People with hard floors want help with daily dust and hair, but won't pay for a machine that maps their rooms. They need a robot vacuum with a mop tank: a low floor robot that sucks up dirt and wipes behind itself in one pass. It must run under beds and cupboards, turn away from furniture and stop at stairs. One button and a bought-in infrared remote control it. The user empties the dirt and takes off the tank without tools.

The buyer is a components maker with its own lines and tool room, which wants a finished product to fill them. It can pay for tooling once, but has few hands for assembly. Electrical parts may come from stock. The robot works indoors for an hour a day, among hair, grit and wet patches. A 5 V adapter with a 5.5 x 2.1 mm barrel plug is already chosen.

| Need | Target or limit |
|---|---|
| Volume | 200,000 a year |
| Ex-works cost | 10 euros, for a shelf price of about 20 |
| Height | 55 mm at most |
| Width | 310 mm at most |
| Length with tank, over everything | 350 mm at most |
| Mass, empty | 1.25 kg at most |
| Cleaning time per charge | 1 h |
| Power while cleaning | 7 W |
| Charging | within 6 h |
| Travel speed | at least 0.2 m/s |
| Swept width | at least 190 mm |
| Dirt | at least 0.15 L, 100 g |
| Water | at least 45 mL, lasting 45 min |
| Floor strips | crosses 3 mm |
| Stairs | stops before a wheel goes over |
| Safety | IEC 60335; no 12 mm finger reaches the fan |

---

**What the floor asks of the drive**

With 100 g of dirt and a full tank the robot weighs about 1.26 kg, or 12.3 N. I assume 0.6 N of rolling drag and 1 N from the wet cloth, so the wheels must push with 1.6 N all the time.

The hard case is a 3 mm strip. With half the weight on one wheel of 42 mm, the lever is √(21² − 18²) = 10.8 mm, so that axle needs 6.2 N x 10.8 mm = 0.067 N m for a moment.

**Fitting a fan under 55 mm**

The fan sets the height. On a horizontal axis, an impeller has at most 38.5 mm between floor pan and ceiling, even at the 55 mm limit. Against 58 mm lying flat, that gives (38.5/58)² = 44 % of the pressure at the same speed. So the fan lies flat with its motor above it. Blades end at z 21, the motor stands from 25 to 43, and the ceiling is at 45.5. With tray and lid the robot is 50 mm high.

From front to rear come battery and board, dirt bin, fan and tank. A tank inside the disc would take the room of bin or fan, so it clips on behind and reaches 27.5 mm beyond the body.

**Two side brushes, no roller**

A driven roller would lift more from carpet. Its motor would draw about 0.35 A, like a wheel's. The 7 W are spent without it, so the roller would take half of the fan's 0.69 A. On hard floors, two side brushes and a suction slot will do.

The brushes stand 111 mm apart and reach 50 mm each, so they sweep 211 mm. The 11 mm between their circles lies ahead of the 70 mm slot. Unbent, the tufts would reach 3 mm below the floor, which keeps their tips pressed on it.

**Wheels that follow the floor**

Wheels, caster and cloth all touch the floor. If the caster stands on a 3 mm strip and the cloth holds up the rear, rigidly mounted wheels hang about 1.6 mm in the air. Each wheel therefore sits on its gearbox, which swings on two trunnions and drops by 4.9 mm. A spring pushes it down with 2.7 N (0.133 N/mm x 20 mm). Through levers of 50 and 45 mm that is 3 N at the tyre.

**One motor size, one worm**

All four wheel and brush drives use the same stock 130-size motor, 1 mN m at 8,500 rpm. Spur gears would need at least two stages for the brush's 40 to 1. A worm does it in one, and it holds the wheels when the robot stops.

- Wheel: 28 x 32/12 = 75 to 1. At an estimated 43 % for the worm and 95 % for the spur pair, the motor gives 0.030 N m; I rate the wheel at 0.028, with a peak of 0.11. Two wheels push with 2 x 0.028/0.021 = 2.7 N against the 1.6 N needed. The peak covers the strip.
- Brush: 0.016 N m, or 0.32 N at the tips. Whether that beats a mat's fringe needs a test.

The 4 mm steel axle carries 6.2 N at 11.3 mm from its outer bearing, which bends it to 11 MPa. At 108 rpm, plain bores in the acetal case will do as bearings. Ball bearings would only eat into the 10 euros.

**Air, from slot to exhaust**

With the fan at 1 A I expect 2 to 2.5 L/s. To keep to 7 W, the controller pulses it down to a mean of 0.69 A. It then moves about 12 % less, as its power goes with the cube of its speed. That leaves 1.8 to 2.2 L/s, or 4 to 5 m/s through the 6 x 70 mm slot. The air rises into the bin under a film flap, which keeps the dirt in when the fan stops. It leaves through a pleated filter of 71 cm². The bin's rear wall leans by 8 degrees, so the foam at the fan's inlet is squeezed only over the last 7 mm as the bin goes down, and isn't rubbed all the way. Bars split the inlet into windows 9.3 mm wide.

**Feeling walls and stairs**

A scanning turret would have to fit into the 5 mm left above the lid, and would take a good part of the 10 euros. A bumper over the front 158 degrees moves by 3.5 mm and turns two paddles into light barriers. At 0.24 m/s the laden robot carries 0.036 J. The springs take only about a sixth of it over that travel; the stops take the rest as a blow, which needs a test.

Three infrared sensors look down, one 20 mm ahead of the caster roller and one 35 mm ahead of each wheel. At 0.24 m/s that leaves 0.08 s before the roller reaches an edge, and 0.15 s before a wheel does.

**Water without a pump**

A pump would cost another motor, driver and lead. Instead, water seeps through two felt discs over drip holes into a cloth held by hook-and-loop tape. Two prongs click behind bridges in the chassis and pull off by hand.

**Cells that suit a 5 V adapter**

Two 18650 cells in series charge to 8.4 V, which asks for a step-up charger and balancing. In parallel they charge from 5 V through a simple linear charger at 0.6 A.

Eleven leads run from the board; those to the rear pass round the bin. Wheels, brushes, jack and lamp each have their own series of two-pin plug, so no lead fits a socket of another kind. Only the wheel motors' leads cross a moving joint, in a loop behind each arm.

**Mould the functions in**

At 200,000 a year, injection moulding pays for nearly every structural piece, and it suits a buyer with its own tool room. The chassis has the fan's scroll, the wheel bays, bearing seats and screw bosses moulded in. Most walls are 1.2 to 2 mm thick with 0.6 degrees of draft.

- ABS for case, bin and tank; the tank and the fan housing are welded by ultrasound.
- Acetal for gear cases, worms and wheel hubs; PA6 for the worm wheels that run against the worms.
- Soft TPE for tyres and scraper.
- Foam, felt, film and cloth are die-cut, springs coiled and axles cold-headed.

Gearbox halves, brush case halves, hubs and wheel covers serve both sides of the robot, which saves a second set of moulds.

**Assembly and service**

Wheel units go in from below. Then the chassis is turned over onto a nest that holds caster and nozzle, and sensors, brush units, fan, paddles and board go in from above. The bin is set in its well, the shell goes on with its lid and front panel, and six screws from below close the case. Battery, bumper, brushes and tank follow; the bin is lifted out once more to plug in the battery.

The user lifts the lid and takes the bin out by two ears. Brushes pull off. The battery has its own cover, and its plug is reached through the empty bin well.

**Check against the brief**

- Height: met, 50 mm of 55. Width: met, 280 mm of 310, over the shell. Length: met, 314 mm of 350, from tuft tips to tank.
- Mass: 1.1 kg by estimate; to be tested.
- Run: the motors draw 1.79 A, the electronics up to 0.1 A and the lamp 0.015 A, so new cells last 2.4 Ah/1.905 A = 1.26 h on paper; to be tested. At 80 % capacity, 1.92 Ah/1.905 A = 1.01 h just makes the hour, which worn cells have yet to show.
- Power: not shown, even at the cells' nominal 3.7 V. With the fan at 1 A it would be 2.2 A x 3.7 V = 8.1 W; with the fan held at 0.69 A it is 1.89 A x 3.7 V = 7.0 W, and the lamp's 15 mA tip it just over. The controller must hold the fan lower still, by measured currents. Pick-up with less air needs a test.
- Charging: 4 h at 0.6 A plus the taper, about 5 h; to be tested.
- Speed: met, 108 rpm x π x 42 mm = 0.24 m/s against 0.2. Swept width: met, 211 mm against 190.
- Dirt: missed on paper. There is about 0.17 L of room ahead of the filter, but only some 75 mL of it lies below the inlet flap, half the need; what piles up above is to be tested. Bin and riser must grow, the bin in length too, within 55 mm height, 310 mm width and 350 mm length; how far has to be worked out, and it adds mass. The 100 g hang on the bin's moulded ears, which carry them: 1 N at 5 mm bends even a single one to 0.7 MPa.
- Water: about 52 to 57 mL fill. At an estimated 1 mL a minute that lasts over 45 min but not the full hour; to be tested.
- Strips: wheel torque suffices. The 14 mm caster roller needs a push of 1.44 times its load, so at a friction of 0.6 and 1.6 N of drag it may carry no more than (0.6 x 12.3 − 1.6)/2.04 = 2.8 N, or 23 % of the weight. Its real load has to be worked out; to be tested.
- Stairs: to be tested. Nothing looks or feels backward, so reversing stays short: the controller backs only straight, and for at most half the time it has just driven straight ahead. It can only time that stretch, so wheels that slip ahead and grip in reverse can carry it past its start. It needs a drop sensor at the rear, and the test must include wheels that slip.
- Safety: the 9.3 mm windows keep a 12 mm finger out; the rest of the standard is to be tested.
- Volume: to be tested on the buyer's lines; moulded parts and shared left and right pieces serve it.
- Cost: not costed. Wicks, parallel cells, plain bearings, one motor for wheels and brushes, and touch sensing serve it, but parts, moulding and assembly must be costed before release.
- Control: the one button is there; for the remote's receiver the shell has a hole, but the part isn't in the model yet.
- Wet patches: two holes drain the nozzle; whether the fan stays dry is to be tested.

Three more weak spots stay open. Wheel and brush bearings have no seals against hair and grit, and must get them unless a trial among both proves them needless. The battery plug is rated at 8.5 A, exactly what five stalled motors draw. Behind a 10 A fuse it could burn, so the fuse is a slow one of 4 A, which opens at about 8.4 A; whether it survives the motors' start needs a test. Each brush fuse of 0.5 A sits close to the 0.42 A drawn at rated torque and holds less when warm, so its size has to be worked out for the heat inside the case.

**What holds up the release**

The model that follows still has the small bin and neither a rear drop sensor nor the remote's receiver, which holds up its release. So do the costing and three tests: reversing on wheels that slip, the fuse at the motors' start, and pick-up with the slowed fan. The first test matters most, because a robot that falls down the stairs can hurt someone.

design.py (build123d, millimetres) builds the pieces and their assembly, and ends with product, the parts list, where each made piece names the folder of its shop programs. Its other words: bodies: what moves as one, the first standing still; joins: how the copies of a body hold; joints: a tree, each at 0 in the pose drawn; after: joints that move first; holds_by: the pair that keeps a setting, or hand, or load; flexible: thin and springy; stops: copies that meet at the end of a range; couples: gears, screws, belts and cables; followers: pushed along until they touch; rolls: how it runs on the floor; springs: their two ends; cables: drawn only; order: each copy with the way it comes from, and how far; show: about six seconds of the product at work; comes_out: pulls right out; along: threaded on before the wire is fixed; limbs: a latch, tab or flap that bends as part of its piece; yearly: how many are made in a year; spec: the ratings, loads, sizes and flows of such a product; drives: what moves each axis; tools: tool points with their payload. Part 1 of 3:

FILE: design.py
"""Slim round robot vacuum with a clip-on mop tank. It drives toward -x; its left side, with the charging jack, is -y."""

from functools import cache
from math import acos, asin, atan2, copysign, cos, degrees, hypot, pi, radians, sin, sqrt, tan

from build123d import *


ADD, CUT, KEEP = Mode.ADD, Mode.SUBTRACT, Mode.INTERSECT
LEFT, RIGHT = -1, 1
SIDES = (LEFT, RIGHT)

# Moulding
WALL, THIN, RIB = 2, 1.6, 1.2
DRAFT, SHUT_OFF = 0.6, 3  # of walls, and of edges along which the halves of a mould shut on each other
CORNER, ROOT = 0.8, 0.5  # inside radii: where walls meet, and at the feet of ribs and bosses
PLAY = 0.3
BOSS_D, PILOT_D, CLEAR_D = 5.6, 2.1, 3  # for thread-forming screws of 2.6
SMALL_BOSS_D, SMALL_PILOT_D, SMALL_CLEAR_D = 4.8, 1.8, 2.5  # for those of 2.2
PRESS, AXLE_PRESS, GLUE = 0.06, 0.08, 0.1  # interference on knurled shafts of 2 and of 4, play of a glued seat
LEAD_IN, DIRECTOR = 0.3, 0.3  # chamfer of a pressed bore; height of the ridge that melts in an ultrasonic weld

# Body
BODY_R, NOSE_R, STEP_X = 140, 134, -22
BELLY_Z, SEAM_Z, LEDGE_Z, SHOULDER_Z, RING_Z, TOP_Z = 10, 17, 44.5, 48.5, 49.5, 50
FLOOR_Z = BELLY_Z + WALL
BELLY_ROUND, SHOULDER_ROUND, SKIRT_LEAN = 6, 3, 0.6
STEP_ROUND, END_ROUND, TANK_ROUND = 0.8, 0.5, 0.8  # blends on the shell's step, the bumper's ends and the tank's top edge
RING_R = 124.5
PAD_ANGLES, PAD_W, PAD_R, PAD_Z = (109, 153), 14, 131, 46.6
TAB_X, TAB_W, TAB_Z, JACK_Z, JACK_HOLE = 16, 12, 31.2, 25.7, 6.4

# Lid, front panel and button
DISC_R, LID_X, PANEL_X, LID_T = 101.8, -59.5, -60.6, 2.5
TRAY_Z = TOP_Z - LID_T
CEILING_Z = TRAY_Z - WALL
NOTCH_X, NOTCH_W, NOTCH_FLARE, NOTCH_ROUND, HORN_ROUND = -74.3, 39, 13, 7, 4
RAMP_W, RAMP_X0, RAMP_X1, RAMP_Z = 37, 99, 120, 44.7
BUTTON_X, BUTTON_D, LAMP_X, LAMP_D = -89, 21, -103.5, 1.2

# Bumper
BUMPER_R, BUMPER_X, BUMPER_Z0, BUMPER_Z1, LIP_R, BUMPER_TRAVEL = 140.6, -27, 16, 48.7, 130.3, 3.5

# Tank
TANK_R0, TANK_R1, TANK_W, TANK_Z0, TANK_Z1, TANK_WALL = 140.6, 167.5, 184, 6.5, 20, 1.5
TANK_SEAM = TANK_Z0 + TANK_WALL
TANK_RIM = TANK_SEAM + DIRECTOR
EAR_X, GROOVE_X, GROOVE_W = 101, 118.5, 3.5
TONGUE_X, TONGUE_W, TONGUE_Z = 110, 152, 15  # the part under the body
FILL_AT, STRAP_ANGLE, FILL_D, POCKET_D, POCKET_Z = (151.5, 30), 109, 10, 23, 16.5
STRAP_L, STRAP_W, ANCHOR_L, ANCHOR_W, ANCHOR_SLOT, PLUG_SQUEEZE = 31, 9.5, 13, 3.5, 21, 0.6
VENT_ANGLE, VENT_R, VENT_W, GATE_AT, GATE_D = -18.5, 152, 8, (141, -57), 8
CLOTH_T, CLOTH_X0, CLOTH_X1, CLOTH_CORNER = 5, 104, 156, (141, 91)

# Side brushes
BRUSH_X, BRUSH_Y, TUFTS, TUFT_PHASE = -96, 55.5, 10, 2
TUFT_ANGLES = [TUFT_PHASE + 360 * k / TUFTS for k in range(TUFTS)]
HUB_D, HUB_Z0, HUB_Z1, TUFT_Z, TUFT_TILT = 22, 4.6, 9.6, 6.6, 14  # the tufts point down at the floor
TUFT_D, TUFT_DEPTH, TUFT_L, TUFT_SPREAD, TUFT_PRESS = 2.2, 5, 39, 7.5, 0.08

# Wheels
AXLE_X, WHEEL_Y, WHEEL_D, WHEEL_W = 5, 100, 42, 16
AXLE_Z = WHEEL_D / 2

# Motors of size 130 (FA-130), each with a worm
MOTOR_L, MOTOR_D, MOTOR_FLATS, MOTOR_BOSS, CAN_ROUND, SHAFT_D, SHAFT_L = 25, 20.1, 15.1, 6.15, 0.8, 2, 15
TAG_PITCH, TAG_AT, TAG_REACH, TAG_WINDOW = 7, MOTOR_L - 1.5, MOTOR_FLATS / 2 + 1.2, 11
MODULE, WORM_PITCH_D, WORM_L, WORM_HUB, WORM_AT = 0.5, 5, 8, 1.5, 12.5
WORM_PLAY = 0.06  # off each flank: room for the thread's lead between straight teeth, and for the nylon wheels to swell
CASE_WALL = 1.5
CRADLE_DEPTH = MOTOR_FLATS / 2 + 0.1
CASE_DEPTH = CRADLE_DEPTH + CASE_WALL

# Wheel gearbox of 75 to 1, measured from the axle
IDLER_TEETH, PINION_TEETH, FINAL_TEETH, GEAR_W, GEAR_HUB = 28, 12, 32, 3, 6
IDLER_U = MODULE * (PINION_TEETH + FINAL_TEETH) / 2
WORM_V = (MODULE * IDLER_TEETH + WORM_PITCH_D) / 2
GEARBOX_Y, GEARBOX_U0, GEARBOX_U1, GEARBOX_V0, GEARBOX_V1 = 81, -11, 50.1, -10.4, 21.6
GEARBOX_SCREWS, GEARBOX_SEAT = ((6.5, 18.1), (23, -6.8), (36, -6.8)), 2.6
AXLE_D, AXLE_IN, AXLE_OUT, AXLE_COLLAR_D, AXLE_SEAT, FINAL_FACE, PIN_D, PIN_L = 4, 8.5, 25, 5.6, 5.2, 2.2, 2, 16
RIM_D, TYRE_STRETCH, RIM_BEAD, BEAD_Z, TREAD_RIBS, WHEEL_SPOKES = 36, 0.8, 0.5, 3, 24, 6
BAY_Z, BAY_PLAY, WIRE_NOTCH_Z = 43.5, 0.9, 26

# Each gearbox is a swing arm: a spring on its front step lets the wheel drop by 5, until the case lies on its cover's front edge
TRUNNION_U, TRUNNION_V, TRUNNION_D, TRUNNION_L, STEP_U, STEP_V = 45, -7, 4.6, 3.6, 3, 10.5
ARM_X, ARM_Z = AXLE_X + TRUNNION_U, AXLE_Z + TRUNNION_V
WHEEL_SPRING_U, WHEEL_SPRING_D, WHEEL_SPRING_WIRE, WHEEL_SPRING_COILS, WHEEL_SPRING_FREE = -5, 8, 0.5, 11, 32
WHEEL_SPRING_X, WHEEL_SPRING_Z = AXLE_X + WHEEL_SPRING_U, AXLE_Z + STEP_V
WHEEL_COVER_X0, WHEEL_COVER_X1, WHEEL_COVER_EAR = 30, 60.5, (42, 16.5)
STOP_REACH, STOP_DEPTH = ARM_X - WHEEL_COVER_X0, ARM_Z - BELLY_Z + THIN
ARM_SWING = round(degrees(atan2(STOP_DEPTH, STOP_REACH) - asin((TRUNNION_V - GEARBOX_V0) / hypot(STOP_DEPTH, STOP_REACH))), 1)

# Brush gearbox of 40 to 1, measured from the brush's axis
BRUSH_TEETH, JOURNAL_D, HEX_AF, HEX_L, BARB, SPLIT_W = 40, 7, 5, 4.8, 0.45, 1.5
BRUSH_WORM_Y = (MODULE * BRUSH_TEETH + WORM_PITCH_D) / 2
BRUSH_Z = FLOOR_Z + 0.35 + CASE_DEPTH
BRUSH_EARS, BRUSH_PEGS, DRUM_DEPTH = ((-12, 10.5), (4, 22), (24, -4)), ((-4, 19.3), (17, -4)), 5

# Caster
CASTER_X, TRAIL, ROLLER_D, ROLLER_W, CASTER_WELL_D, CASTER_Z, STEM_D, STEM_Z = -111.5, 4.5, 14, 7, 22, 17, 4.8, 30
FORK_W, FORK_Z, STEM_TOP = 12, 14.8, STEM_Z + 0.4
THRUST_D, STEM_FLOOR, STEM_CORE_D, CASTER_MOUTH_D = 6.6, 22.5, 1.8, 23.5

# Bumper guides, paddles and springs
GUIDE_X, GUIDE_Y, GUIDE_D, GUIDE_Z, TONGUE_T_Z, BUMPER_TONGUE_W = -78, 90, 5.5, 15, 21, 14
PIVOT_X, PIVOT_Y, PIVOT_D, PADDLE_Z, PADDLE_T, PADDLE_L = -120, 20, 4, 20.2, 3, 20
NOSE_D, FLAG_L, FLAG_Z, BARRIER_X = 4, 8, 30.5, -112
SPRING_Y, SPRING_D, SPRING_WIRE, SPRING_FREE, PADDLE_STOP_Y, TONGUE_PLAY = 30, 5, 0.4, 22.5, 33, 1.9
SPRING_Z = PADDLE_Z + PADDLE_T / 2

# Battery of two 18650 cells, and board with its sockets
PACK_X, PACK_L, PACK_W, PACK_T = -80, 37, 68, 19
PACK_Z = BELLY_Z + THIN
PACK_BAY_L, PACK_BAY_W, PACK_BAY_Z = PACK_L + 1, PACK_W + 1.6, PACK_Z + PACK_T + PLAY
PACK_SCREWS, HATCH_W, HATCH_Z = (-67, 41.5), 22, 28
PACK_COVER_X, PACK_TAB_Y, PACK_TAB_W, PACK_TAB_L, PACK_LEAD_Z = PACK_X - PACK_BAY_L / 2 + 0.25, 19, 8, 3.2, 27.2
BOARD_X0, BOARD_X1, BOARD_W, BOARD_Z, BOARD_T, BOARD_CORNER = -123, -70, 96, 34.5, 1.6, 7
BOARD_TOP = BOARD_Z + BOARD_T
BOARD_SCREWS = ((-106.5, 16.5), (-84, 42.5))
# Wheels, brushes, jack and lamp each have a series of two-pin plug to themselves, so that no lead fits a socket of another kind
SERIES = {"PH": (2, 3.9, 7.6, 4.8), "EH": (2.5, 5, 8.2, 4.2), "Micro-Latch": (2, 4, 7.3, 4), "PicoBlade": (1.25, 3, 5.5, 3.5)}  # pitch, width beyond the pins, depth, height
SOCKETS = {"left brush": ("Micro-Latch", 2, -41), "left drop sensor": ("PH", 3, -32.5), "jack": ("EH", 2, -23.75), "left wheel": ("PH", 2, -16),
           "lamp": ("PicoBlade", 2, -8.5), "right wheel": ("PH", 2, 24), "right drop sensor": ("PH", 3, 32.5), "right brush": ("Micro-Latch", 2, 41)}  # series, pins, y
SOCKET_Y, PITCH = {name: y for name, (series, pins, y) in SOCKETS.items()}, {series: sizes[0] for series, sizes in SERIES.items()}
PLUG_L, FRONT_SOCKET_X, RECEIVER_AT = 2, -101, (-87, 31.2)
POWER_PITCH, POWER_PLUG_L, POWER_PEG, PACK_SOCKET_Y, FAN_SOCKET_Y = 3, 7.7, 4.6, 2.5, 15
SWITCH_H, SWITCH_BODY, BUTTON_TRAVEL, BUTTON_LIFT, COLLAR_Z = 11, 3.5, 0.3, 0.5, 45
FLANGE_Z = COLLAR_Z - BUTTON_LIFT
SOUND_AT = (-112, -30)
SPRING_X0 = PIVOT_X + PADDLE_T / 2
SPRING_L = PACK_X - PACK_BAY_L / 2 - THIN + 0.08 - SPRING_X0

# Drop sensors, lamp and jack
# One sensor looks down 20 ahead of the roller, clear of both brushes, and one 35 ahead of each wheel
DROP_SENSORS = ((-127, 0, 90), (-30, -117, 180), (-30, 117, 180))  # x, y and the way of the lug
DROP_L, DROP_W, DROP_LUG, DROP_Z = 10, 6, 11, CASTER_Z + THIN
UV_AT, UV_Z, WINDOW_D = (56, -52), 20.4, 11
JACK_Y, JACK_W, JACK_L, JACK_H, JACK_AXIS = -136.8, 9, 14, 11, 6.5

# Air path: 1.8 to 2.2 L/s rise through the slot of 6 x 70 at 4 to 5 m/s
SLOT_X0, SLOT_X1, SLOT_W, NOZZLE_Z, NOZZLE_SCREWS = -27, -21, 70, 4, ((-14, -28), (-14, 0), (-14, 28))
SCRAPER_T, SCRAPER_SEAT, NOZZLE_X0, MOUTH_X, NOZZLE_X1, DRAIN_Y, DRAIN_D = 1.4, 1.2, -44, -31, -10, 30, 2
BIN_X0, BIN_X1, BIN_W, BIN_ROUND, BIN_Z0, BIN_Z1, BIN_WALL = -51, 31, 108, 6, 15.1, 45.8, 1.5
BIN_CHAMFER, BIN_RIB_Y, BIN_RIB_Z, LIP_W, LIP_Z = 1.2, 35, 29, 1.1, 14
CATCH_X, CATCH_W, CATCH_T, CATCH_Z, CATCH_BARB, CATCH_ANGLE = -2.5, 4, 1.1, 38.2, 0.6, 60
WELL_Z, DISH_X0, DISH_X1, DISH_Y, DISH_Z = 36, -40, -14, 77, 33
EAR_W, EAR_REACH = 18, 5
RISER_X0, RISER_Z, FLAP_X, FLAP_T, FLAP_OPEN = -38, 31, -33, 0.05, 45
FOAM_T, FOAM_W, FOAM_SQUEEZE = 3, 3, 0.3  # soft polyurethane foam, 10 kPa at 30 %, self-adhesive
FILTER_X, FILTER_T, FILTER_W, FILTER_Z1, SEAL_T = 13.5, 7.2, 103.8, 43.2, 2
PLEATS, PLEAT_DEPTH, PLEAT_T = 30, 6, 0.4
FILTER_SEAT_X = FILTER_X + FILTER_T + SEAL_T * (1 - FOAM_SQUEEZE)
PORT_W, PORT_H, PORT_Z, GUARD_WINDOWS, OUTLET_LEAN = 42, 13, 33, 4, 8
FAN_X, IMPELLER_D, IMPELLER_Z, BLADE_Z, BLADES, EYE_D = 74, 58, 13.2, 21, 13, 42
SCROLL_Z, SCROLL_SCREWS = 21.6, ((-25, -29.6), (23, -26.5), (-27, 36.5), (4.6, 48.5))
SCROLL_R, SCROLL_ARCS = 31, ((-2, 0, 2), (-2, 3, 5), (4, 3, 11))  # each arc's centre, and its growth
DUCT_X0, DUCT_X1, DUCT_Y0, DUCT_Y1, EXHAUST_SLOTS = 8, 31, 26, 54, 6
HOOD_GAP, HOOD_W, HOOD_Z0, HOOD_Z1 = 2, 51, SCROLL_Z + THIN, 42.6
HOOD_RIM = HOOD_Z0 + DIRECTOR
FAN_MOTOR_D, FAN_MOTOR_L, FAN_MOTOR_Z, FAN_SHAFT_L, FAN_HOLES = 24.4, 18, 25, 10, 17

# Case screws, hinge, catch and tank clips
TOWERS, TOWER_Z, TOWER_BORE = ((-56, 104), (40, 110), (84, 84)), 34, 7
HINGE_X, HINGE_Y, HINGE_Z, HINGE_PIN, HINGE_PIN_L, LID_OPEN = -68, 60.5, 46, 4, 3, 100
HOOK_W, HOOK_T, TOOTH_R, FOOT_L, FOOT_DROP, HINGE_BOX_Z = 16, 4, 15, 6.3, 9.8, 41
PANEL_SCREWS, PANEL_PEGS, PANEL_BOSS_Z = (-80, 50), (-67, 20), 41.5
MAGNET_X, MAGNET_D, MAGNET_T = 93, 8, 1.5
PRONG_X, PRONG_Y, PRONG_W, PRONG_Z, BRIDGE_X0, BRIDGE_X1 = 82, 66, 4, FLOOR_Z + 0.2, 87, 92
WICK_AT, WICK_D, WICK_T, WICK_SLOT, TAPES, TAPE_L, TAPE_W = (126, 41), 10, 3, 1.6, ((128, -66), (132, 0), (128, 66)), 20, 30
WICK_CAP_Z = TANK_SEAM + WICK_T - 0.3
CLIP_X, CHANNEL_Y, CHANNEL_Z = -30, 63, 24
LUG_ANGLES, BIN_LIFT = (-65, -45, -20, 20, 45, 65, 90), 40


# Sketches and features that the pieces share


def polar(radius, angle, centre=(0, 0)):
    return centre[0] + radius * cos(radians(angle)), centre[1] + radius * sin(radians(angle))


def both(*points):
    """The points, on the left and on the right side."""
    return [(x, side * y) for x, y in points for side in SIDES]


def rects(points, length, width, radius=0, angle=0):
    with BuildSketch() as sketch, Locations(*points):
        if radius:
            RectangleRounded(length, width, radius, rotation=angle)
        else:
            Rectangle(length, width, rotation=angle)
    return sketch.sketch


def span(x0, x1, width, radius=0, y=0):
    """A rectangle from x0 to x1: on the centre line, or one at y on each side."""
    middle = (x0 + x1) / 2
    return rects(both((middle, y)) if y else [(middle, 0)], x1 - x0, width, radius)


def discs(points, diameter):
    with BuildSketch() as sketch, Locations(*points):
        Circle(diameter / 2)
    return sketch.sketch


def disc(diameter, at=(0, 0)):
    return discs([at], diameter)


def outline(*corners, plane=Plane.XY):
    """A polygon; a corner with a third number is rounded to that radius."""
    with BuildSketch() as sketch:
        with BuildLine():
            Polyline(*[corner[:2] for corner in corners], close=True)
        make_face()
        for corner in corners:
            if len(corner) > 2:
                fillet(sketch.vertices().sort_by_distance((*corner[:2], 0))[0], corner[2])
    return sketch.sketch.moved(plane.location)


def level(part, z):
    """The edges that lie at the height z."""
    return ShapeList(edge for edge in part.edges() if all(abs((edge @ along).Z - z) < 0.001 for along in (0, 0.5, 1)))


def drafted(sketch, z0, z1, draft=DRAFT, end=0):
    """Prisms of a sketch from z0 to z1, which narrow toward z1 by the draft; end is the radius of their edges there."""
    prisms, way = [], Vector(0, 0, z1 - z0)
    for face in sketch.faces():
        prism = Solid.extrude(face.moved(Location((0, 0, z0))), way)
        if draft:
            walls = [wall for wall in prism.faces() if wall.bounding_box().size.Z > abs(z1 - z0) / 2]
            prism = prism.draft(walls, Plane((0, 0, z0), z_dir=way), draft)
        if end:
            prism = prism.fillet(end, level(prism, z1))
        prisms.append(prism)
    return prisms


def pad(sketch, z0, z1, mode=ADD, draft=DRAFT, end=0):
    """Extrudes a sketch from z0 to z1 with draft."""
    add(drafted(sketch, z0, z1, draft, end), mode=mode)


def pocket(sketch, z0, z1, draft=DRAFT, end=0):
    pad(sketch, z0, z1, CUT, draft, end)


def holes(points, diameter, z0, z1):
    pocket(discs(points, diameter), z0, z1, 0)


def pilots(points, diameter, mouth, floor):
    """Cored holes for thread-forming screws; with their draft they have this diameter half way down."""
    pocket(discs(points, diameter + lean(abs(floor - mouth))), mouth, floor)


def turned(*corners, mode=ADD):
    """Revolves a profile of (radius, z) corners about Z."""
    revolve(outline(*corners, plane=Plane.XZ), Axis.Z, mode=mode)


def sideways(y, width, *corners, mode=ADD):
    """Extrudes a profile of (x, z) corners to a width, centred at y."""
    extrude(outline(*corners, plane=Plane.XZ.offset(-y - width / 2)), width, dir=(0, -1, 0), mode=mode)


def rod(diameter, start, end, mode=ADD):
    """A round pin between two points."""
    way = Vector(end) - Vector(start)
    add(Solid.make_cylinder(diameter / 2, way.length, Plane(start, z_dir=way)), mode=mode)


def press_bore(diameter, mouth, floor, through=False):
    """A bore on the Z axis with a lead-in; a blind one's floor is the stop for its shaft."""
    radius, step = diameter / 2, copysign(LEAD_IN, floor - mouth)
    end = [(radius, floor - step), (radius + LEAD_IN, floor)] if through else [(radius, floor)]
    turned((0, mouth), (radius + LEAD_IN, mouth), (radius, mouth + step), *end, (0, floor), mode=CUT)


def wedge(sketch, z0, z1, *corners):
    """The part of a drafted prism that lies within a profile of (x, z) corners."""
    with BuildPart() as part:
        pad(sketch, z0, z1)
        sideways(0, 3 * BODY_R, *corners, mode=KEEP)
    return part.part


def director(shape, inset, z):
    """The ridge for an ultrasonic weld, along an outline that is given by its inset."""
    pad(shape(inset - 0.35), z, z + DIRECTOR, draft=40)
    pocket(shape(inset + 0.35), z, z + DIRECTOR, -40)


def coil(diameter, wire, length):
    with BuildPart() as spring:
        turned((diameter / 2 - wire, 0), (diameter / 2, 0), (diameter / 2, length), (diameter / 2 - wire, length))
    return spring.part


def lean(height):
    """How far a wall of this height leans by its draft."""
    return height * tan(radians(DRAFT))


# The skin


@cache
def shell_body(inset=0):
    """The top shell as a solid; with an inset, the room inside it."""
    low, skirt, nose = SEAM_Z - bool(inset), BODY_R - inset, NOSE_R - inset
    ring, top, shoulder, ledge = RING_R - inset, RING_Z - inset, SHOULDER_Z - inset, LEDGE_Z - inset
    with BuildPart() as body:
        turned((0, low), (skirt, low), (skirt - SKIRT_LEAN, shoulder - 0.5, SHOULDER_ROUND - inset), (0, shoulder + 4.5))
        pocket(span(-2 * BODY_R, STEP_X + inset, 3 * BODY_R), TOP_Z + 10, 0)
        if not inset:
            step = body.faces().sort_by(Axis.X)[0]
            fillet([edge for edge in step.edges() if edge.center().Z > low + 1], STEP_ROUND)
        pad(disc(3 * BODY_R), low, shoulder, KEEP, 0)
        turned((0, low), (nose, low), (nose - SKIRT_LEAN, ledge, 2.5 - inset), (ring + 0.8, ledge), (ring - 0.2, top, 0.6), (0, top))
    return body.part


def disc_outline(grow=0):
    """The black disc, notched round the button."""
    reach = NOTCH_X + DISC_R + 10
    mouth = NOTCH_W / 2 + reach * tan(radians(NOTCH_FLARE))
    x, half = NOTCH_X - grow, NOTCH_W / 2 - grow
    with BuildSketch() as sketch:
        Circle(DISC_R + grow)
        add(outline((x, -half, NOTCH_ROUND - grow), (x, half, NOTCH_ROUND - grow), (x - reach, mouth - grow), (x - reach, grow - mouth)), mode=CUT)
        fillet(sketch.vertices().group_by(Axis.X)[0], HORN_ROUND + grow)
    return sketch.sketch


def ramp(grow=0, mode=CUT):
    """The finger recess behind the lid."""
    low = RAMP_Z - grow
    with BuildPart() as recess:
        sideways(0, 2 * RAMP_W, (RAMP_X0 - grow, low), (DISC_R, low), (RAMP_X1, RING_Z - grow), (RAMP_X1, TOP_Z), (RAMP_X0 - grow, TOP_Z))
        pad(span(RAMP_X0 - 5, RAMP_X1 + 5, RAMP_W + 2 * grow), TOP_Z, low - 1, KEEP, 3)
        pocket(disc(2 * (DISC_R - 1 - grow)), low - 1, TOP_Z + 1, 3)
        pad(disc(2 * RING_R), low - 1, RING_Z + 0.2 - grow / 2, KEEP, 0)
    add(recess.part, mode=mode)


@cache
def chassis_body(inset=0):
    """The chassis pan as a solid; with an inset, the room inside it."""
    low, top = BELLY_Z + inset, SEAM_Z + bool(inset)
    with BuildPart() as body:
        turned((0, low), (BODY_R - 0.4 - inset, low, BELLY_ROUND - inset), (BODY_R - 0.2 - inset, top), (0, top))
        pocket(span(-2 * BODY_R, STEP_X + inset, 3 * BODY_R), 0, TOP_Z)
        turned((0, low), (NOSE_R - 0.2 - inset, low, BELLY_ROUND - inset), (NOSE_R - inset, top), (0, top))
    return body.part


def tank_outline(inset=0, tongue=False):
    """The crescent behind the body, or the tongue under it."""
    with BuildSketch() as sketch:
        if tongue:
            Circle(TANK_R0 + 2 * TANK_WALL)
            add(span(TONGUE_X + inset, 2 * BODY_R, TONGUE_W - 2 * inset, 4 - inset), mode=KEEP)
        else:
            Circle(TANK_R1 - inset)
            Circle(TANK_R0 + inset, mode=CUT)
            add(span(0, 2 * BODY_R, TANK_W - 2 * inset), mode=KEEP)
    return sketch.sketch


def fill_pocket(grow=0):
    """The recess for plug, finger tab, strap and anchor bar."""
    with BuildSketch() as sketch:
        with Locations(Location(FILL_AT, STRAP_ANGLE)):
            Circle(POCKET_D / 2 + grow)
            with Locations((-11, 0.5)):
                Circle(8.5 + grow)
            with Locations((STRAP_L / 2, 0)):
                Rectangle(STRAP_L, STRAP_W + 3 + 2 * grow)
            if not grow:  # two nibs beside the strap keep the anchor in its slot
                with Locations(*both((STRAP_L - ANCHOR_W / 2 - 1, STRAP_W / 2 + 1.2))):
                    Rectangle(2, 2, mode=CUT)
            with Locations((STRAP_L, 0)):
                RectangleRounded(ANCHOR_W + 2 * grow, ANCHOR_SLOT + 2 * grow, 1.6 + grow)
    return sketch.sketch


@cache
def tank_body(inset=0):
    """The tank's upper half as a solid; with an inset, the room inside it."""
    low = TANK_RIM - bool(inset)
    with BuildPart() as body:
        pad(tank_outline(inset), low, TANK_Z1 - inset, end=CORNER if inset else TANK_ROUND)
        pad(tank_outline(inset, tongue=True), low, TONGUE_Z - inset)
        fillet(level(body, TONGUE_Z - inset), CORNER)
    return body.part


def bumper_ends(shorter=0):
    pocket(span(BUMPER_X - 0.3 - shorter, 2 * BODY_R, 3 * BODY_R), TOP_Z + 1, 0)


def bumper_wall():
    """The bumper's arc: a skirt with a lip over the shell's ledge."""
    with BuildPart() as wall:
        turned((BUMPER_R - WALL, BUMPER_Z0), (BUMPER_R, BUMPER_Z0, 0.8), (BUMPER_R - SKIRT_LEAN, BUMPER_Z1, 3), (LIP_R, BUMPER_Z1, 0.6),
               (LIP_R, BUMPER_Z1 - WALL + 0.25), (BUMPER_R - SKIRT_LEAN - WALL, BUMPER_Z1 - WALL, 1))
        bumper_ends()
        ends = [edge for face in wall.faces().sort_by(Axis.X)[-2:] for edge in face.edges()]
        fillet([edge for edge in ends if edge.center().Z > BUMPER_Z1 - 0.1], END_ROUND)
    return wall.part


# Outlines that several pieces share


def bin_outline(grow=0):
    return span(BIN_X0 - grow, BIN_X1 + grow, BIN_W + 2 * grow, BIN_ROUND + grow)


def riser_outline(grow=0):
    return span(SLOT_X0 - grow, SLOT_X1 + grow, SLOT_W + 2 * grow, 2 + grow)


def flap_seat(grow=0):
    """The riser with the hollow step ahead of it, on which the flap is glued."""
    return span(RISER_X0 - grow, SLOT_X1 + grow, SLOT_W + 2 * grow, 2 + grow)


def outlet_x(z, out=0):
    """The bin's rear wall leans, so that it lifts away from the outlet gasket; out is a distance from it toward the fan."""
    return BIN_X1 - (FILTER_Z1 - z) * tan(radians(OUTLET_LEAN)) + out / cos(radians(OUTLET_LEAN))


def outlet_cut(out, toward):
    """Cuts away all that lies between that leaning face and x = toward."""
    sideways(0, 2 * BODY_R, (outlet_x(0, out), 0), (outlet_x(TOP_Z, out), TOP_Z), (toward, TOP_Z), (toward, 0), mode=CUT)


def bin_ears(grow=0):
    return rects([((DISH_X0 + DISH_X1) / 2, 0)], EAR_W + 2 * grow, BIN_W + 2 * (EAR_REACH + grow), 2 + grow)


def cover_tabs(grow=0):
    return rects([(CATCH_X, 0)], CATCH_W + 3.6 + 2 * grow, BIN_W + 2 * (EAR_REACH + grow), 2 + grow)


def well_under_dishes():
    """The room that the chassis's well takes between the two finger dishes."""
    return drafted(span(DISH_X0 - 2, DISH_X1 + 2, BIN_W + 4.6), DISH_Z - 2, WELL_Z + PLAY)


def dish_outline(grow=0):
    return span(DISH_X0 - grow, DISH_X1 + grow, 2 * (DISH_Y + grow), 5 + grow)


def dishes():
    """The finger dishes beside the bin, as one trough across its opening."""
    return drafted(dish_outline(), TRAY_Z + 0.1, DISH_Z, SHUT_OFF, CORNER)


def hood_notch():
    return span(BIN_X1 - 1, BIN_X1 + 4, HOOD_W + 1.6)


def wheel_bays(grow=0):
    """The bays for wheels and gearboxes."""
    x0, x1 = AXLE_X - WHEEL_D / 2 - 1.6 - grow, AXLE_X + WHEEL_D / 2 + 1.6 + grow
    u0, u1 = AXLE_X + GEARBOX_U0 - 2.4 - grow, AXLE_X + GEARBOX_U1 + 3.5 + grow
    y0, y1, y2 = GEARBOX_Y - CASE_DEPTH - BAY_PLAY - grow, GEARBOX_Y + CASE_DEPTH + BAY_PLAY, WHEEL_Y + WHEEL_W / 2 + 2.2 + grow
    corner, nook = 1.5 + grow, CORNER + THIN - grow
    with BuildSketch() as sketch:
        add(outline((u0, y0, corner), (u1, y0, corner), (u1, y1 + grow, corner), (x1, y1 + grow, nook),
                    (x1, y2, corner), (x0, y2, corner), (x0, y1 - grow, corner), (u0, y1 - grow, nook)))
        mirror(about=Plane.XZ)
    return sketch.sketch


def wire_notches():
    """Where the wheel motors' leads leave their bays."""
    return drafted(span(AXLE_X + GEARBOX_U1 + 0.7, AXLE_X + GEARBOX_U1 + 6.3, 2 * CASE_DEPTH + 5.4, 0, GEARBOX_Y), WIRE_NOTCH_Z, BAY_Z + 2, -SHUT_OFF)


def trunnion_slots(grow=0):
    return rects(both((ARM_X, GEARBOX_Y)), TRUNNION_D + PLAY + 2 * grow, 2 * (CASE_DEPTH + TRUNNION_L + 0.25 + grow))


def pack_notches():
    """Notches in the battery's bay: two in front, on whose sills the cover's tabs lie, and one behind for lead and plug."""
    rear = PACK_X + PACK_BAY_L / 2
    return [*drafted(span(PACK_COVER_X - PACK_TAB_L - 0.4, PACK_COVER_X + 0.1, PACK_TAB_W + 0.6, 0, PACK_TAB_Y), FLOOR_Z, PACK_BAY_Z + 2, -SHUT_OFF),
            *drafted(rects([(rear - 3, PACK_SOCKET_Y)], 11, 12), PACK_LEAD_Z - 2, PACK_BAY_Z + 2, -SHUT_OFF)]


def pack_bay(grow=0):
    return rects([(PACK_X, 0)], PACK_BAY_L + 2 * grow, PACK_BAY_W + 2 * grow, 1.5 + grow)


def pack_ears(grow=0):
    x, y = PACK_SCREWS
    return rects([(x, 0)], 8.6 + 2 * grow, 2 * (y + 4.3 + grow), 4 + grow)


def guide_bays(grow=0):
    return rects(both((GUIDE_X + BUMPER_TRAVEL / 2, GUIDE_Y)), 15 + 2 * grow, 11 + 2 * grow, 5 + grow)


def tank_bay(grow=0):
    return span(TONGUE_X - PLAY - grow, 2 * BODY_R, TONGUE_W + 2 * (PLAY + grow), 4 + grow)


def prong_ways():
    """The ways under the bridges, which hold the tips of the tank's prongs down."""
    return drafted(span(BRIDGE_X0 - 0.1, BRIDGE_X1 + 0.1, PRONG_W + 1.2, 0, PRONG_Y - 0.5), TONGUE_Z + 0.2, BELLY_Z - 1, -SHUT_OFF)


def prong_gates():
    """The notches through which the prongs come in; their sills carry the tank."""
    return drafted(span(TONGUE_X - 3, TONGUE_X + 0.4, PRONG_W + 2.7, 0, PRONG_Y - 0.2), FLOOR_Z, SEAM_Z + 0.1, -SHUT_OFF)


def plug_hatch():
    """With the bin out, a finger reaches the battery's plug through the well's front wall."""
    return rects([(BIN_X0 - 1, PACK_SOCKET_Y)], 4, HATCH_W)


def scroll_outline(grow=0):
    """The fan's scroll, of four arcs that grow clockwise from the cut-water, and its exhaust duct."""
    x0, x1, y0, y1, radius = FAN_X + DUCT_X0 - grow, FAN_X + DUCT_X1 + grow, DUCT_Y0 - grow, DUCT_Y1 + grow, SCROLL_R + grow
    start = degrees(acos(sqrt(1 - (y0 / radius) ** 2)))
    with BuildSketch() as sketch:
        with BuildLine():
            first = CenterArc((FAN_X, 0), radius, start, -start)
            for k, (x, y, more) in enumerate(SCROLL_ARCS):
                last = CenterArc((FAN_X + x, y), radius + more, -90 * k, -90)
            Polyline(last @ 1, (x0, (last @ 1).Y), (x0, y1), (x1, y1), (x1, y0), first @ 0)
        make_face()
        fillet(sketch.vertices().group_by(Axis.Y)[-1], 2 + grow)
        if grow <= 0:
            fillet(sketch.vertices().sort_by_distance(first @ 0)[0], 0.7 - grow)
    return sketch.sketch


def hood_outline(grow=0):
    with BuildSketch() as sketch:
        add(span(outlet_x(HOOD_Z0, HOOD_GAP) - grow, FAN_X, HOOD_W + 2 * grow))
        add(disc(HOOD_W + 2 * grow, (FAN_X, 0)))
    return sketch.sketch


def gear_outline(teeth, shift=0, thin=0.08, addendum=1, angle=0):
    """Involute teeth of 20 degrees, the first on the x axis."""
    pitch_r, pressure = MODULE * teeth / 2, radians(20)
    base, tip, root = pitch_r * cos(pressure), pitch_r + MODULE * (addendum + shift), pitch_r - MODULE * (1.25 - shift)
    start = max(base, root)

    def flank(radius, centre, side):
        roll = acos(min(base / radius, 1))
        half = (pi / 2 + 2 * shift * tan(pressure) - thin / MODULE) / teeth + tan(pressure) - pressure - tan(roll) + roll
        return polar(radius, centre + side * degrees(half))

    with BuildSketch() as sketch:
        with BuildLine():
            for k in range(teeth):
                centre = angle + 360 * k / teeth
                for side in SIDES:
                    ThreePointArc(*[flank(radius, centre, side) for radius in (start, (start + tip) / 2, tip)])
                    if root < start:
                        Line(flank(root, centre, side), flank(start, centre, side))
                Line(flank(tip, centre, -1), flank(tip, centre, 1))
                Line(flank(root, centre, 1), flank(root, centre + 360 / teeth, -1))
        make_face()
    return sketch.sketch


def hexagon(across_flats):
    with BuildSketch() as sketch:
        RegularPolygon(across_flats / 2, 6, major_radius=False, rotation=30)
    return sketch.sketch


CASE_SCREWS = both(*TOWERS)
BRUSH_SCREWS = both(*[(BRUSH_X + x, BRUSH_Y + y) for x, y in BRUSH_EARS])
WHEEL_COVER_SCREWS = both(*[(x, GEARBOX_Y + y) for x, y in both(WHEEL_COVER_EAR)])
FAN_SCREWS = [(FAN_X + x, y) for x, y in SCROLL_SCREWS]
DROP_SCREWS = [polar(DROP_LUG, angle, (x, y)) for x, y, angle in DROP_SENSORS]


# The case


def tab_notch():
    """The notch in the shell's skirt for the jack tab."""
    return drafted(rects([(TAB_X, JACK_Y + 1.5 - BODY_R / 2)], TAB_W + 0.4, BODY_R), SEAM_Z - 1, TAB_Z + 0.2)[0]


def nose_notches():
    """Notches in the shell's lower edge for the bumper's tongues and the paddles."""
    return [*drafted(span(-109, -85, BUMPER_TONGUE_W + 2 * TONGUE_PLAY, 0, GUIDE_Y), TONGUE_T_Z + WALL + 0.6, SEAM_Z - 1, -SHUT_OFF),
            *drafted(span(-133, -121, NOSE_D + 4, 0, PIVOT_Y + PADDLE_L), PADDLE_Z + PADDLE_T + 0.6, SEAM_Z - 1, -SHUT_OFF)]


def hinge_windows():
    return drafted(span(HINGE_X - FOOT_L - 0.6, LID_X + HOOK_T + 0.5, HOOK_W + 1, 0, HINGE_Y), TRAY_Z + 0.1, HINGE_BOX_Z - 0.1, SHUT_OFF)


def make_top_shell():
    hinges, cups = both((HINGE_X, HINGE_Y)), both(PANEL_SCREWS)
    with BuildPart() as shell:
        add(shell_body())
        add(shell_body(WALL), mode=CUT)
        # Tray for lid and front panel, with the finger recess
        pad(disc_outline(0.4 + WALL), RING_Z - WALL + 0.2, CEILING_Z)
        fillet(level(shell, RING_Z - WALL).filter_by(lambda edge: (edge @ 0.5).length < RING_R - WALL), CORNER)
        ramp(WALL, ADD)
        pocket(disc_outline(0.4), RING_Z + 0.5, TRAY_Z)
        ramp()
        # Pads on which the bumper's lip slides
        add([prism for angle in PAD_ANGLES for side in SIDES for prism in drafted(rects([polar(PAD_R, side * angle)], 1.6, PAD_W, 0, side * angle), LEDGE_Z - 0.5, PAD_Z)])
        # Collar and finger dishes round the bin, and boxes round the lid's hinges
        pad(bin_outline(2.1), CEILING_Z + 0.2, WELL_Z + PLAY)
        pad(dish_outline(THIN), CEILING_Z + 0.2, DISH_Z - THIN, draft=SHUT_OFF, end=CORNER + THIN)
        pad(cover_tabs(0.7 + THIN), CEILING_Z + 0.2, WELL_Z + PLAY)
        fillet(level(shell, CEILING_Z).filter_by_position(Axis.X, BIN_X0 - 3, BIN_X1 + 3).filter_by_position(Axis.Y, -DISH_Y - 3, DISH_Y + 3), CORNER)
        pad(span(HINGE_X - FOOT_L - 2, HINGE_X + TOOTH_R + 2, HOOK_W + 3.9, 1, HINGE_Y), CEILING_Z + 0.2, HINGE_BOX_Z)
        pocket(span(LID_X + HOOK_T, HINGE_X + TOOTH_R + 0.4, HOOK_W + 0.3, 0, HINGE_Y), HINGE_BOX_Z - 0.1, CEILING_Z)
        # Opening for the bin
        add(dishes(), mode=CUT)
        add(well_under_dishes(), mode=CUT)
        pocket(bin_outline(0.55), WELL_Z, TRAY_Z + 0.1)
        pocket(bin_ears(0.6), DISH_Z - 2, DISH_Z + 0.1, 0)
        pocket(cover_tabs(0.7), WELL_Z, TRAY_Z + 0.1)
        pocket(hood_notch(), WELL_Z, HOOD_Z1 + 0.4)
        pocket(plug_hatch(), WELL_Z, CEILING_Z)
        # Hinge cradles, cups for the panel's bosses and for the magnet
        pad(rects(hinges, HINGE_PIN + 3.6, HOOK_W + 2 * HINGE_PIN_L + 3.8, 1), CEILING_Z + 0.2, HINGE_Z - HINGE_PIN / 2 - WALL)
        pocket(rects(hinges, HINGE_PIN + PLAY, HOOK_W + 2 * (HINGE_PIN_L + PLAY)), TRAY_Z + 0.1, HINGE_Z - HINGE_PIN / 2 - 0.05)
        add(hinge_windows(), mode=CUT)
        pad(discs(cups, BOSS_D + 0.5 + 2 * THIN), CEILING_Z + 0.2, PANEL_BOSS_Z - THIN)
        pocket(discs(cups, BOSS_D + 0.5), TRAY_Z + 0.1, PANEL_BOSS_Z)
        holes(cups, CLEAR_D, PANEL_BOSS_Z - 2, TRAY_Z)
        holes(both(PANEL_PEGS), 3.2, CEILING_Z - 1, TRAY_Z + 0.1)
        holes([RECEIVER_AT], 7, CEILING_Z - 1, TRAY_Z + 0.1)
        pad(disc(MAGNET_D + 6, (MAGNET_X, 0)), CEILING_Z + 0.2, TRAY_Z - 2 * MAGNET_T - THIN, draft=25)  # tapered, clear of the fan motor
        holes([(MAGNET_X, 0)], MAGNET_D + 3, TRAY_Z + 0.1, TRAY_Z - MAGNET_T - 0.1)
        holes([(MAGNET_X, 0)], MAGNET_D + GLUE, TRAY_Z, TRAY_Z - 2 * MAGNET_T - 0.1)
        # Button collar with its lead-in, and lamp hole
        pad(disc(BUTTON_D + 4.2, (BUTTON_X, 0)), RING_Z - WALL + 0.2, COLLAR_Z)
        pocket(disc(BUTTON_D + 0.6, (BUTTON_X, 0)), COLLAR_Z - 0.1, RING_Z + 0.1)
        pocket(disc(BUTTON_D + 1.6, (BUTTON_X, 0)), COLLAR_Z, COLLAR_Z + 1, 30)
        holes([(LAMP_X, 0)], LAMP_D, CEILING_Z, TOP_Z)
        # Case bosses and the rib that holds the jack down
        pad(discs(CASE_SCREWS, BOSS_D + 0.3), RING_Z - WALL + 0.2, TOWER_Z)
        fillet([foot for foot in level(shell, RING_Z - WALL) if foot.is_closed and foot.radius < BOSS_D], ROOT)
        pilots(CASE_SCREWS, PILOT_D, TOWER_Z, RING_Z - WALL + 0.2)
        pad(rects([(TAB_X, JACK_Y + JACK_L / 2)], THIN, 8), SHOULDER_Z - 1.5, JACK_Z - JACK_AXIS + JACK_H + 0.1)
        add([tab_notch(), *nose_notches()], mode=CUT)
    return shell.part


def chassis_bays(grow=0):
    """The rooms that open to the underside; with grow, their walls."""
    low = BELLY_Z + 1 if grow else BELLY_Z - 1
    return [*drafted(wheel_bays(grow), low, BAY_Z + grow, end=CORNER + grow),
            *drafted(trunnion_slots(grow), low, ARM_Z + TRUNNION_D / 2 + 0.1 + grow),
            *drafted(pack_bay(grow), low, PACK_BAY_Z + grow, end=CORNER + grow),
            *drafted(pack_ears(grow), low, PACK_Z + grow),
            *drafted(guide_bays(grow), low, GUIDE_Z + grow * WALL / THIN, end=CORNER + grow),
            *drafted(disc(CASTER_WELL_D + 2 * grow, (CASTER_X, 0)), low, CASTER_Z + grow, end=CORNER),
            *drafted(discs(CASE_SCREWS, TOWER_BORE + 2 * grow), low, TOWER_Z - WALL + grow * 3 / THIN, end=ROOT),
            *drafted(discs(both(*BOARD_SCREWS), 3 + 2 * grow), low, BOARD_Z - 11.6 + grow),
            *drafted(disc(WINDOW_D + GLUE + 2 * grow, UV_AT), low, PACK_Z + grow, DRAFT if grow else 0)]

def make_chassis():
    """The pan that carries all units."""
    root, jack_z = FLOOR_Z - 0.5, JACK_Z - JACK_AXIS
    with BuildPart() as deck:
        add(chassis_body())
        pad(tank_bay(THIN), BELLY_Z + 1, SEAM_Z + 1, KEEP)
    with BuildPart() as tab:  # in one with the jack's cradle behind it
        pad(rects([(TAB_X, JACK_Y + JACK_L / 2 - 1.8)], TAB_W + 0.1, JACK_L + 7), root, TAB_Z)
        pocket(rects([(TAB_X, JACK_Y + JACK_L)], 2 * TAB_W, 2 * JACK_L - 0.4), TAB_Z + 0.1, JACK_Z + 1.5)
        turned((0, root), (BODY_R - 4.5, root), (BODY_R - 0.3, SEAM_Z - 0.5), (BODY_R - 0.55, TAB_Z + 1), (0, TAB_Z + 1), mode=KEEP)
    with BuildPart() as chassis:
        add(chassis_body())
        add(chassis_body(WALL), mode=CUT)
        add(deck.part)
        add(chassis_bays(THIN))
        # Bin well with seats; scroll; wire forks; bridges over the tank's prongs
        pad(bin_outline(1.9), root, WELL_Z)
        pocket(bin_outline(0.4), WELL_Z + 0.1, FLOOR_Z)
        pocket(hood_notch(), WELL_Z + 0.1, SCROLL_Z - PLAY)
        pocket(plug_hatch(), WELL_Z + 0.1, HATCH_Z)
        pad(rects(both((BIN_X0 + 8, 46), (BIN_X1 - 12, 46)), 8, THIN), root, BIN_Z0)
        pad(scroll_outline(THIN), root, SCROLL_Z)
        pocket(scroll_outline(), SCROLL_Z + 0.1, FLOOR_Z)
        pad(rects(both((CLIP_X, CHANNEL_Y - 1.5)), THIN, 12), root, CHANNEL_Z + 6)
        pocket(rects(both((CLIP_X, CHANNEL_Y)), 4, 2.6), CHANNEL_Z + 6.1, CHANNEL_Z - 1.5)
        pad(span(BRIDGE_X0, BRIDGE_X1, PRONG_W + 4.6, 0, PRONG_Y - 0.5), root, SEAM_Z)
        # Paddle posts and spring seats; the side drop sensors' boxes; the feet of all these are blended into the floor
        pad(discs(both((PIVOT_X, PIVOT_Y)), PIVOT_D + 0.3), root, BOARD_Z)
        pad(rects(both((PIVOT_X, PIVOT_Y)), 7, RIB), root, PADDLE_Z)
        seat = (SPRING_X0 + SPRING_L - 2, SPRING_Y)
        pad(rects(both((seat[0], SPRING_Y - 3.4), (seat[0], SPRING_Y + 3.4)), 5, RIB + 0.1), root, SPRING_Z + 3)
        pad(rects(both(seat), 5, RIB), root, SPRING_Z - SPRING_D / 2 - 0.1)
        front_box, *side_boxes = [drafted(rects([(x, y)], DROP_L + 3, DROP_W + 3, 1.5, angle), root, DROP_Z)[0] for x, y, angle in DROP_SENSORS]
        add(side_boxes)
        fillet(level(chassis, FLOOR_Z), CORNER - 0.1)
        # Bosses
        bosses = ((FAN_SCREWS, root, SCROLL_Z), (BRUSH_SCREWS, root, BRUSH_Z - WALL), (WHEEL_COVER_SCREWS, root, FLOOR_Z + 6),
                  (both(PACK_SCREWS), PACK_Z + 1, FLOOR_Z + 7), (both(*BOARD_SCREWS), root, BOARD_Z))
        add([prism for points, low, top in bosses for prism in drafted(discs(points, BOSS_D + 0.1), low, top)])
        pad(discs(DROP_SCREWS, SMALL_BOSS_D), root, DROP_Z)
        fillet([foot for foot in level(chassis, FLOOR_Z) if foot.is_closed and foot.radius < BOSS_D / 2 + 0.1], ROOT)
        add(front_box)
        pad(span(0.8 - NOSE_R, 4 - NOSE_R, DROP_L + 2), SEAM_Z, FLOOR_Z + 2, draft=0)
        pad(disc(STEM_D + 4, (CASTER_X, 0)), CASTER_Z + 1, STEM_Z)
        pad(disc(8.2, UV_AT), PACK_Z + 1, UV_Z)
        # Lugs that centre the shell; ramped ribs that hold the bin against the outlet gasket; ribs that stop the paddles while the bumper is off
        lugs = [rects([polar(BODY_R - WALL - 1.1, angle)], 1.5, 10, 0, angle) for angle in LUG_ANGLES]
        add([prism for lug in lugs for prism in drafted(lug, FLOOR_Z + 0.5, SEAM_Z + 2.5)])
        foot, knee = [BIN_X0 + lean(BIN_Z1 - z) - 0.05 for z in (root, BIN_RIB_Z)]
        add(wedge(span(BIN_X0 - 1.4, BIN_X0 + 1, THIN, 0, BIN_RIB_Y), root, WELL_Z,
                  (BIN_X0 - 1, root), (foot, root), (knee, BIN_RIB_Z), (BIN_X0 - 0.45, WELL_Z - 0.1), (BIN_X0 - 1, WELL_Z - 0.1)))
        pad(span(PIVOT_X - 5, PIVOT_X - PADDLE_T / 2 - PLAY, RIB + 0.3, 0, PADDLE_STOP_Y), root, PADDLE_Z + PADDLE_T)
        # Jack tab and cradle
        cradle = (TAB_X, JACK_Y + JACK_L / 2)
        add(tab.part)
        pocket(rects([cradle], JACK_W + 0.3, JACK_L + 0.3), TAB_Z + 0.1, jack_z)
        pocket(rects([(TAB_X, cradle[1] + y) for y in (-3, 4)], JACK_W - 0.4, 5.4, 1), jack_z + 0.1, FLOOR_Z + 1.5, end=CORNER)
        pocket(rects([(TAB_X, JACK_Y + JACK_L + 1)], 6, 4), JACK_Z + 2, JACK_Z - 3)
        rod(JACK_HOLE, (TAB_X, -BODY_R - 1, JACK_Z), (TAB_X, JACK_Y + 1, JACK_Z), CUT)
        # Bays from below
        add(chassis_bays(), mode=CUT)
        pocket(disc(CASTER_MOUTH_D, (CASTER_X, 0)), BELLY_Z, FLOOR_Z, 30)
        pocket(tank_bay(), BELLY_Z - 1, TONGUE_Z + PLAY, end=CORNER)
        add([*prong_ways(), *prong_gates()], mode=CUT)
        add([*wire_notches(), *pack_notches()], mode=CUT)
        # Under the wheel bays' roofs: the arms' upper stops and the springs' pegs
        pad(rects(both((AXLE_X + STEP_U + 4, GEARBOX_Y)), 2, 2 * CASE_DEPTH), BAY_Z + 0.1, AXLE_Z + GEARBOX_V1)
        pad(discs(both((WHEEL_SPRING_X, GEARBOX_Y)), WHEEL_SPRING_D - 1.3), BAY_Z + 0.1, BAY_Z - 3.5, draft=8)
        pocket(discs(both((WHEEL_SPRING_X, GEARBOX_Y)), 3.4), BAY_Z - 3.5, BAY_Z)
        # Openings: suction slot, exhaust, drop sensors, guide slots, the buzzer's grille
        exhaust = [(FAN_X + 21, DUCT_Y0 + 3.5 + 4.2 * k) for k in range(EXHAUST_SLOTS)]
        add([*drafted(riser_outline(), BELLY_Z - 1, FLOOR_Z + 1, 0), *drafted(rects(exhaust, 16, 2.6, 1.2), BELLY_Z - 1, FLOOR_Z + 1, 0),
             *[prism for x, y, angle in DROP_SENSORS for prism in drafted(rects([(x, y)], DROP_L + 0.5, DROP_W + 0.5, ROOT, angle), DROP_Z + 0.1, BELLY_Z - 1)],
             *drafted(rects(both((GUIDE_X + BUMPER_TRAVEL / 2, GUIDE_Y)), GUIDE_D + BUMPER_TRAVEL, GUIDE_D + 0.4, GUIDE_D / 2), GUIDE_Z - 1, SEAM_Z + 1, 0)], mode=CUT)
        holes([SOUND_AT, *[polar(4, 60 * k, SOUND_AT) for k in range(6)]], 2.5, BELLY_Z, FLOOR_Z)
        # Holes
        pilots(FAN_SCREWS, PILOT_D, SCROLL_Z, FLOOR_Z)
        pilots(BRUSH_SCREWS, PILOT_D, BRUSH_Z - WALL, FLOOR_Z - 0.5)
        pilots(both(*BOARD_SCREWS), PILOT_D, BOARD_Z, BOARD_Z - 10)
        pilots(WHEEL_COVER_SCREWS + both(PACK_SCREWS), PILOT_D, BELLY_Z, FLOOR_Z + 7)
        pilots(DROP_SCREWS, SMALL_PILOT_D, DROP_Z, BELLY_Z + 1)
        bores = ((NOZZLE_SCREWS, SMALL_CLEAR_D, BELLY_Z, FLOOR_Z), (CASE_SCREWS, CLEAR_D, TOWER_Z - 3, TOWER_Z), (CASE_SCREWS, BOSS_D + 0.3, TOWER_Z, TOWER_Z + 2),
                 (both((BRUSH_X, BRUSH_Y)), JOURNAL_D + 4, BELLY_Z, FLOOR_Z))
        add([prism for points, diameter, low, top in bores for prism in drafted(discs(points, diameter), low, top, 0)], mode=CUT)
        pocket(disc(5 + PLAY, UV_AT), UV_Z, PACK_Z)
        pocket(disc(STEM_D + 0.35, (CASTER_X, 0)), CASTER_Z - 0.1, STEM_Z + 0.1)
    return chassis.part


def make_bumper():
    root = -sqrt((BUMPER_R - 1) ** 2 - (GUIDE_Y - BUMPER_TONGUE_W / 2) ** 2)
    with BuildPart() as tongues:
        for side in SIDES:
            top = TONGUE_T_Z + WALL
            sideways(side * GUIDE_Y, BUMPER_TONGUE_W, (root, TONGUE_T_Z), (GUIDE_X + 4, TONGUE_T_Z), (GUIDE_X + 4, top - 0.2), (root, top + 0.4))
        pad(span(root, GUIDE_X, THIN, 0, GUIDE_Y), TONGUE_T_Z + 0.2, SEAM_Z + 1)
        pad(discs(both((GUIDE_X, GUIDE_Y)), BOSS_D + 0.4), TONGUE_T_Z + 0.2, SEAM_Z + 0.2)
        pilots(both((GUIDE_X, GUIDE_Y)), PILOT_D, SEAM_Z, TONGUE_T_Z + 3)
        pad(disc(2 * BUMPER_R - WALL), BUMPER_Z0, BUMPER_Z1, KEEP, 0)
    with BuildPart() as bumper:
        add(bumper_wall())
        add(tongues.part)
    return bumper.part


def make_bumper_guide():
    """A flanged bush that runs in the chassis's slot"""
    with BuildPart() as bush:
        neck = SEAM_Z + 0.4 - GUIDE_Z
        turned((CLEAR_D / 2, -1.4), (4.5, -1.4), (4.5, 0), (GUIDE_D / 2, 0), (GUIDE_D / 2, neck - 0.3), (GUIDE_D / 2 - 0.3, neck), (CLEAR_D / 2, neck))
    return bush.part


def paddle(side):
    """A lever about the origin: the bumper pushes its nose, and its flag enters a light barrier"""
    y, half = side * PADDLE_L, PADDLE_T / 2
    nose = -sqrt((BUMPER_R - WALL - 0.16 - NOSE_D / 2) ** 2 - (PIVOT_Y + PADDLE_L) ** 2) - PIVOT_X
    with BuildPart() as lever:
        with BuildSketch() as sketch:
            add(rects([(0, y / 2)], PADDLE_T, PADDLE_L))
            add(rects([((nose + FLAG_L - half) / 2, y)], FLAG_L - half - nose, PADDLE_T))
            add(disc(NOSE_D, (nose, y)))
            add(rects([(2.5, side * (SPRING_Y - PIVOT_Y))], 4, 2.2, 0.6))
        pad(sketch.sketch, 0, PADDLE_T, draft=0)
        pad(disc(PIVOT_D + 3.6), 0, BOARD_Z - PADDLE_Z - PLAY)
        pad(span(-half, FLAG_L - half, RIB + 0.2).moved(Location((0, y))), PADDLE_T, FLAG_Z - PADDLE_Z)
        pocket(disc(PIVOT_D + 0.45), -0.1, BOARD_Z - PADDLE_Z)
    return lever.part


def make_left_paddle():
    return paddle(LEFT)


def make_right_paddle():
    return paddle(RIGHT)


def make_paddle_spring():
    return coil(SPRING_D, SPRING_WIRE, SPRING_L)


def disc_plate(x0, x1):
    """A part of the black disc between two cuts across it."""
    with BuildSketch() as sketch:
        add(disc_outline())
        add(span(x0, x1, 2 * BODY_R), mode=KEEP)
    with BuildPart() as plate:
        pad(sketch.sketch, TRAY_Z, TOP_Z, draft=0)
        fillet(plate.edges().group_by(Axis.Z)[-1], 0.6)
    return plate.part


def make_lid():
    inner = LID_X - HINGE_X
    outer = inner + HOOK_T
    root, tip = [tuple(Vector(radius, CEILING_Z - HINGE_Z).rotate(Axis.Z, -LID_OPEN))[:2] for radius in (inner + 1.5, TOOTH_R)]
    with BuildPart() as hooks:  # swan necks under the front panel; each has a tooth that stops against the shell
        with BuildSketch(Plane.XZ.offset(-BODY_R)) as profile, Locations((HINGE_X, HINGE_Z)):
            Circle(outer)
            Circle(inner, mode=CUT)
            Polygon((-3, 0), (-3, -2 * outer), (2 * outer, -2 * outer), (2 * outer, 0), align=None, mode=KEEP)
            Polygon((inner, 0), (outer, 0), (outer, 2.5), (inner + 0.05, 2.5), align=None)
            Polygon((-3.8, 0), (-4.1, -FOOT_DROP), (0.55, -FOOT_DROP), (0.35, 1.8), (-2.2, 1.8), align=None)
            Polygon((-FOOT_L, -FOOT_DROP), (0.2 - FOOT_L, tip[1] + 1), tip, root, align=None)
        extrude(profile.sketch, 2 * BODY_R)
        pad(span(HINGE_X - 10, LID_X + 10, HOOK_W, 0, HINGE_Y), TRAY_Z + 0.5, HINGE_Z - TOOTH_R - 1, KEEP, SHUT_OFF)
        for side in SIDES:
            for way in SIDES:
                rod(HINGE_PIN, *[(HINGE_X, side * HINGE_Y + way * (HOOK_W / 2 + out), HINGE_Z) for out in (-0.4, HINGE_PIN_L)])
    with BuildPart() as lid:
        add(disc_plate(LID_X, BODY_R))
        add(hooks.part)
        pad(disc(MAGNET_D + 2.4, (MAGNET_X, 0)), TRAY_Z, TRAY_Z - MAGNET_T)
        holes([(MAGNET_X, 0)], MAGNET_D + GLUE, TRAY_Z - MAGNET_T, TRAY_Z)
    return lid.part


def make_front_panel():
    with BuildPart() as panel:
        add(disc_plate(-BODY_R, PANEL_X))
        # Bosses, pegs, and the recesses that keep the lid's pins in their cradles
        pad(discs(both(PANEL_SCREWS), BOSS_D), TRAY_Z, PANEL_BOSS_Z)
        pilots(both(PANEL_SCREWS), PILOT_D, PANEL_BOSS_Z, TRAY_Z + 1)
        pad(discs(both(PANEL_PEGS), 3), TRAY_Z, CEILING_Z, draft=3)
        pocket(span(HINGE_X - 2.8, LID_X, HOOK_W + 2 * (HINGE_PIN_L + PLAY), 0, HINGE_Y), TRAY_Z, HINGE_Z + HINGE_PIN / 2 + 0.2)
    return panel.part


def make_button():
    """Its socket sits over the switch's plunger and centres it; the gap over its flange takes up the tolerances of case and board."""
    radius, under, tip, low = BUTTON_D / 2, RING_Z - THIN, BOARD_TOP + SWITCH_H, FLANGE_Z - RIB
    with BuildPart() as button:  # flange and socket
        turned((0, RING_Z), (radius - 0.05, RING_Z, 0.4), (radius + 0.05, FLANGE_Z), (radius + 1.6, FLANGE_Z), (radius + 1.6, low),
               (radius - 1.3, low), (radius - 1.45, under), (3.05, under), (3, low), (2.3, low), (1.95, low + 0.4), (1.9, tip), (0, tip))
    return button.part


def make_battery_cover():
    """It lies flush in the belly: two tabs carry its front edge on the chassis's floor, and two screws its rear"""
    x, tip, under, top = PACK_COVER_X, PACK_COVER_X - PACK_TAB_L, FLOOR_Z + 0.05, FLOOR_Z + THIN
    with BuildPart() as cover:
        pad(pack_bay(-0.25), BELLY_Z, PACK_Z)
        pad(pack_ears(-0.25), BELLY_Z, PACK_Z)
        for side in SIDES:
            sideways(side * PACK_TAB_Y, PACK_TAB_W, (x + 0.05, PACK_Z), (x + 3, PACK_Z), (x + 0.6, top), (tip, top), (tip, under + 0.5), (tip + 0.8, under), (x + 0.05, under))
        holes(both(PACK_SCREWS), CLEAR_D, BELLY_Z, PACK_Z)
    return cover.part


def make_lamp_window():
    """A clear lens under the violet lamp"""
    with BuildPart() as window:
        turned((0, 0), (WINDOW_D / 2, 0), (WINDOW_D / 2, THIN - 0.3), (WINDOW_D / 2 - 0.3, THIN), (0, THIN))
    return window.part


# Wheel units


def tag_window(x, y, way):
    """The window for the solder tags, the leads and the rear boss of a motor whose face is at x; it also vents the can."""
    return drafted(rects([(x + MOTOR_L + 0.5, y)], 9, TAG_WINDOW), way * (CASE_DEPTH + 0.1), 0, -SHUT_OFF)


def motor_cradle(x, y, way):
    """Cuts the room for one half of a motor whose face is at x, with 0.1 of play on each side."""
    pocket(rects([(x + MOTOR_L / 2, y)], MOTOR_L + 0.2, MOTOR_D + 0.2, 1), 0, way * CRADLE_DEPTH, end=CORNER)
    rod(MOTOR_BOSS + 0.1, (x - 2, y, 0), (x + 1, y, 0), CUT)
    add(tag_window(x, y, way), mode=CUT)
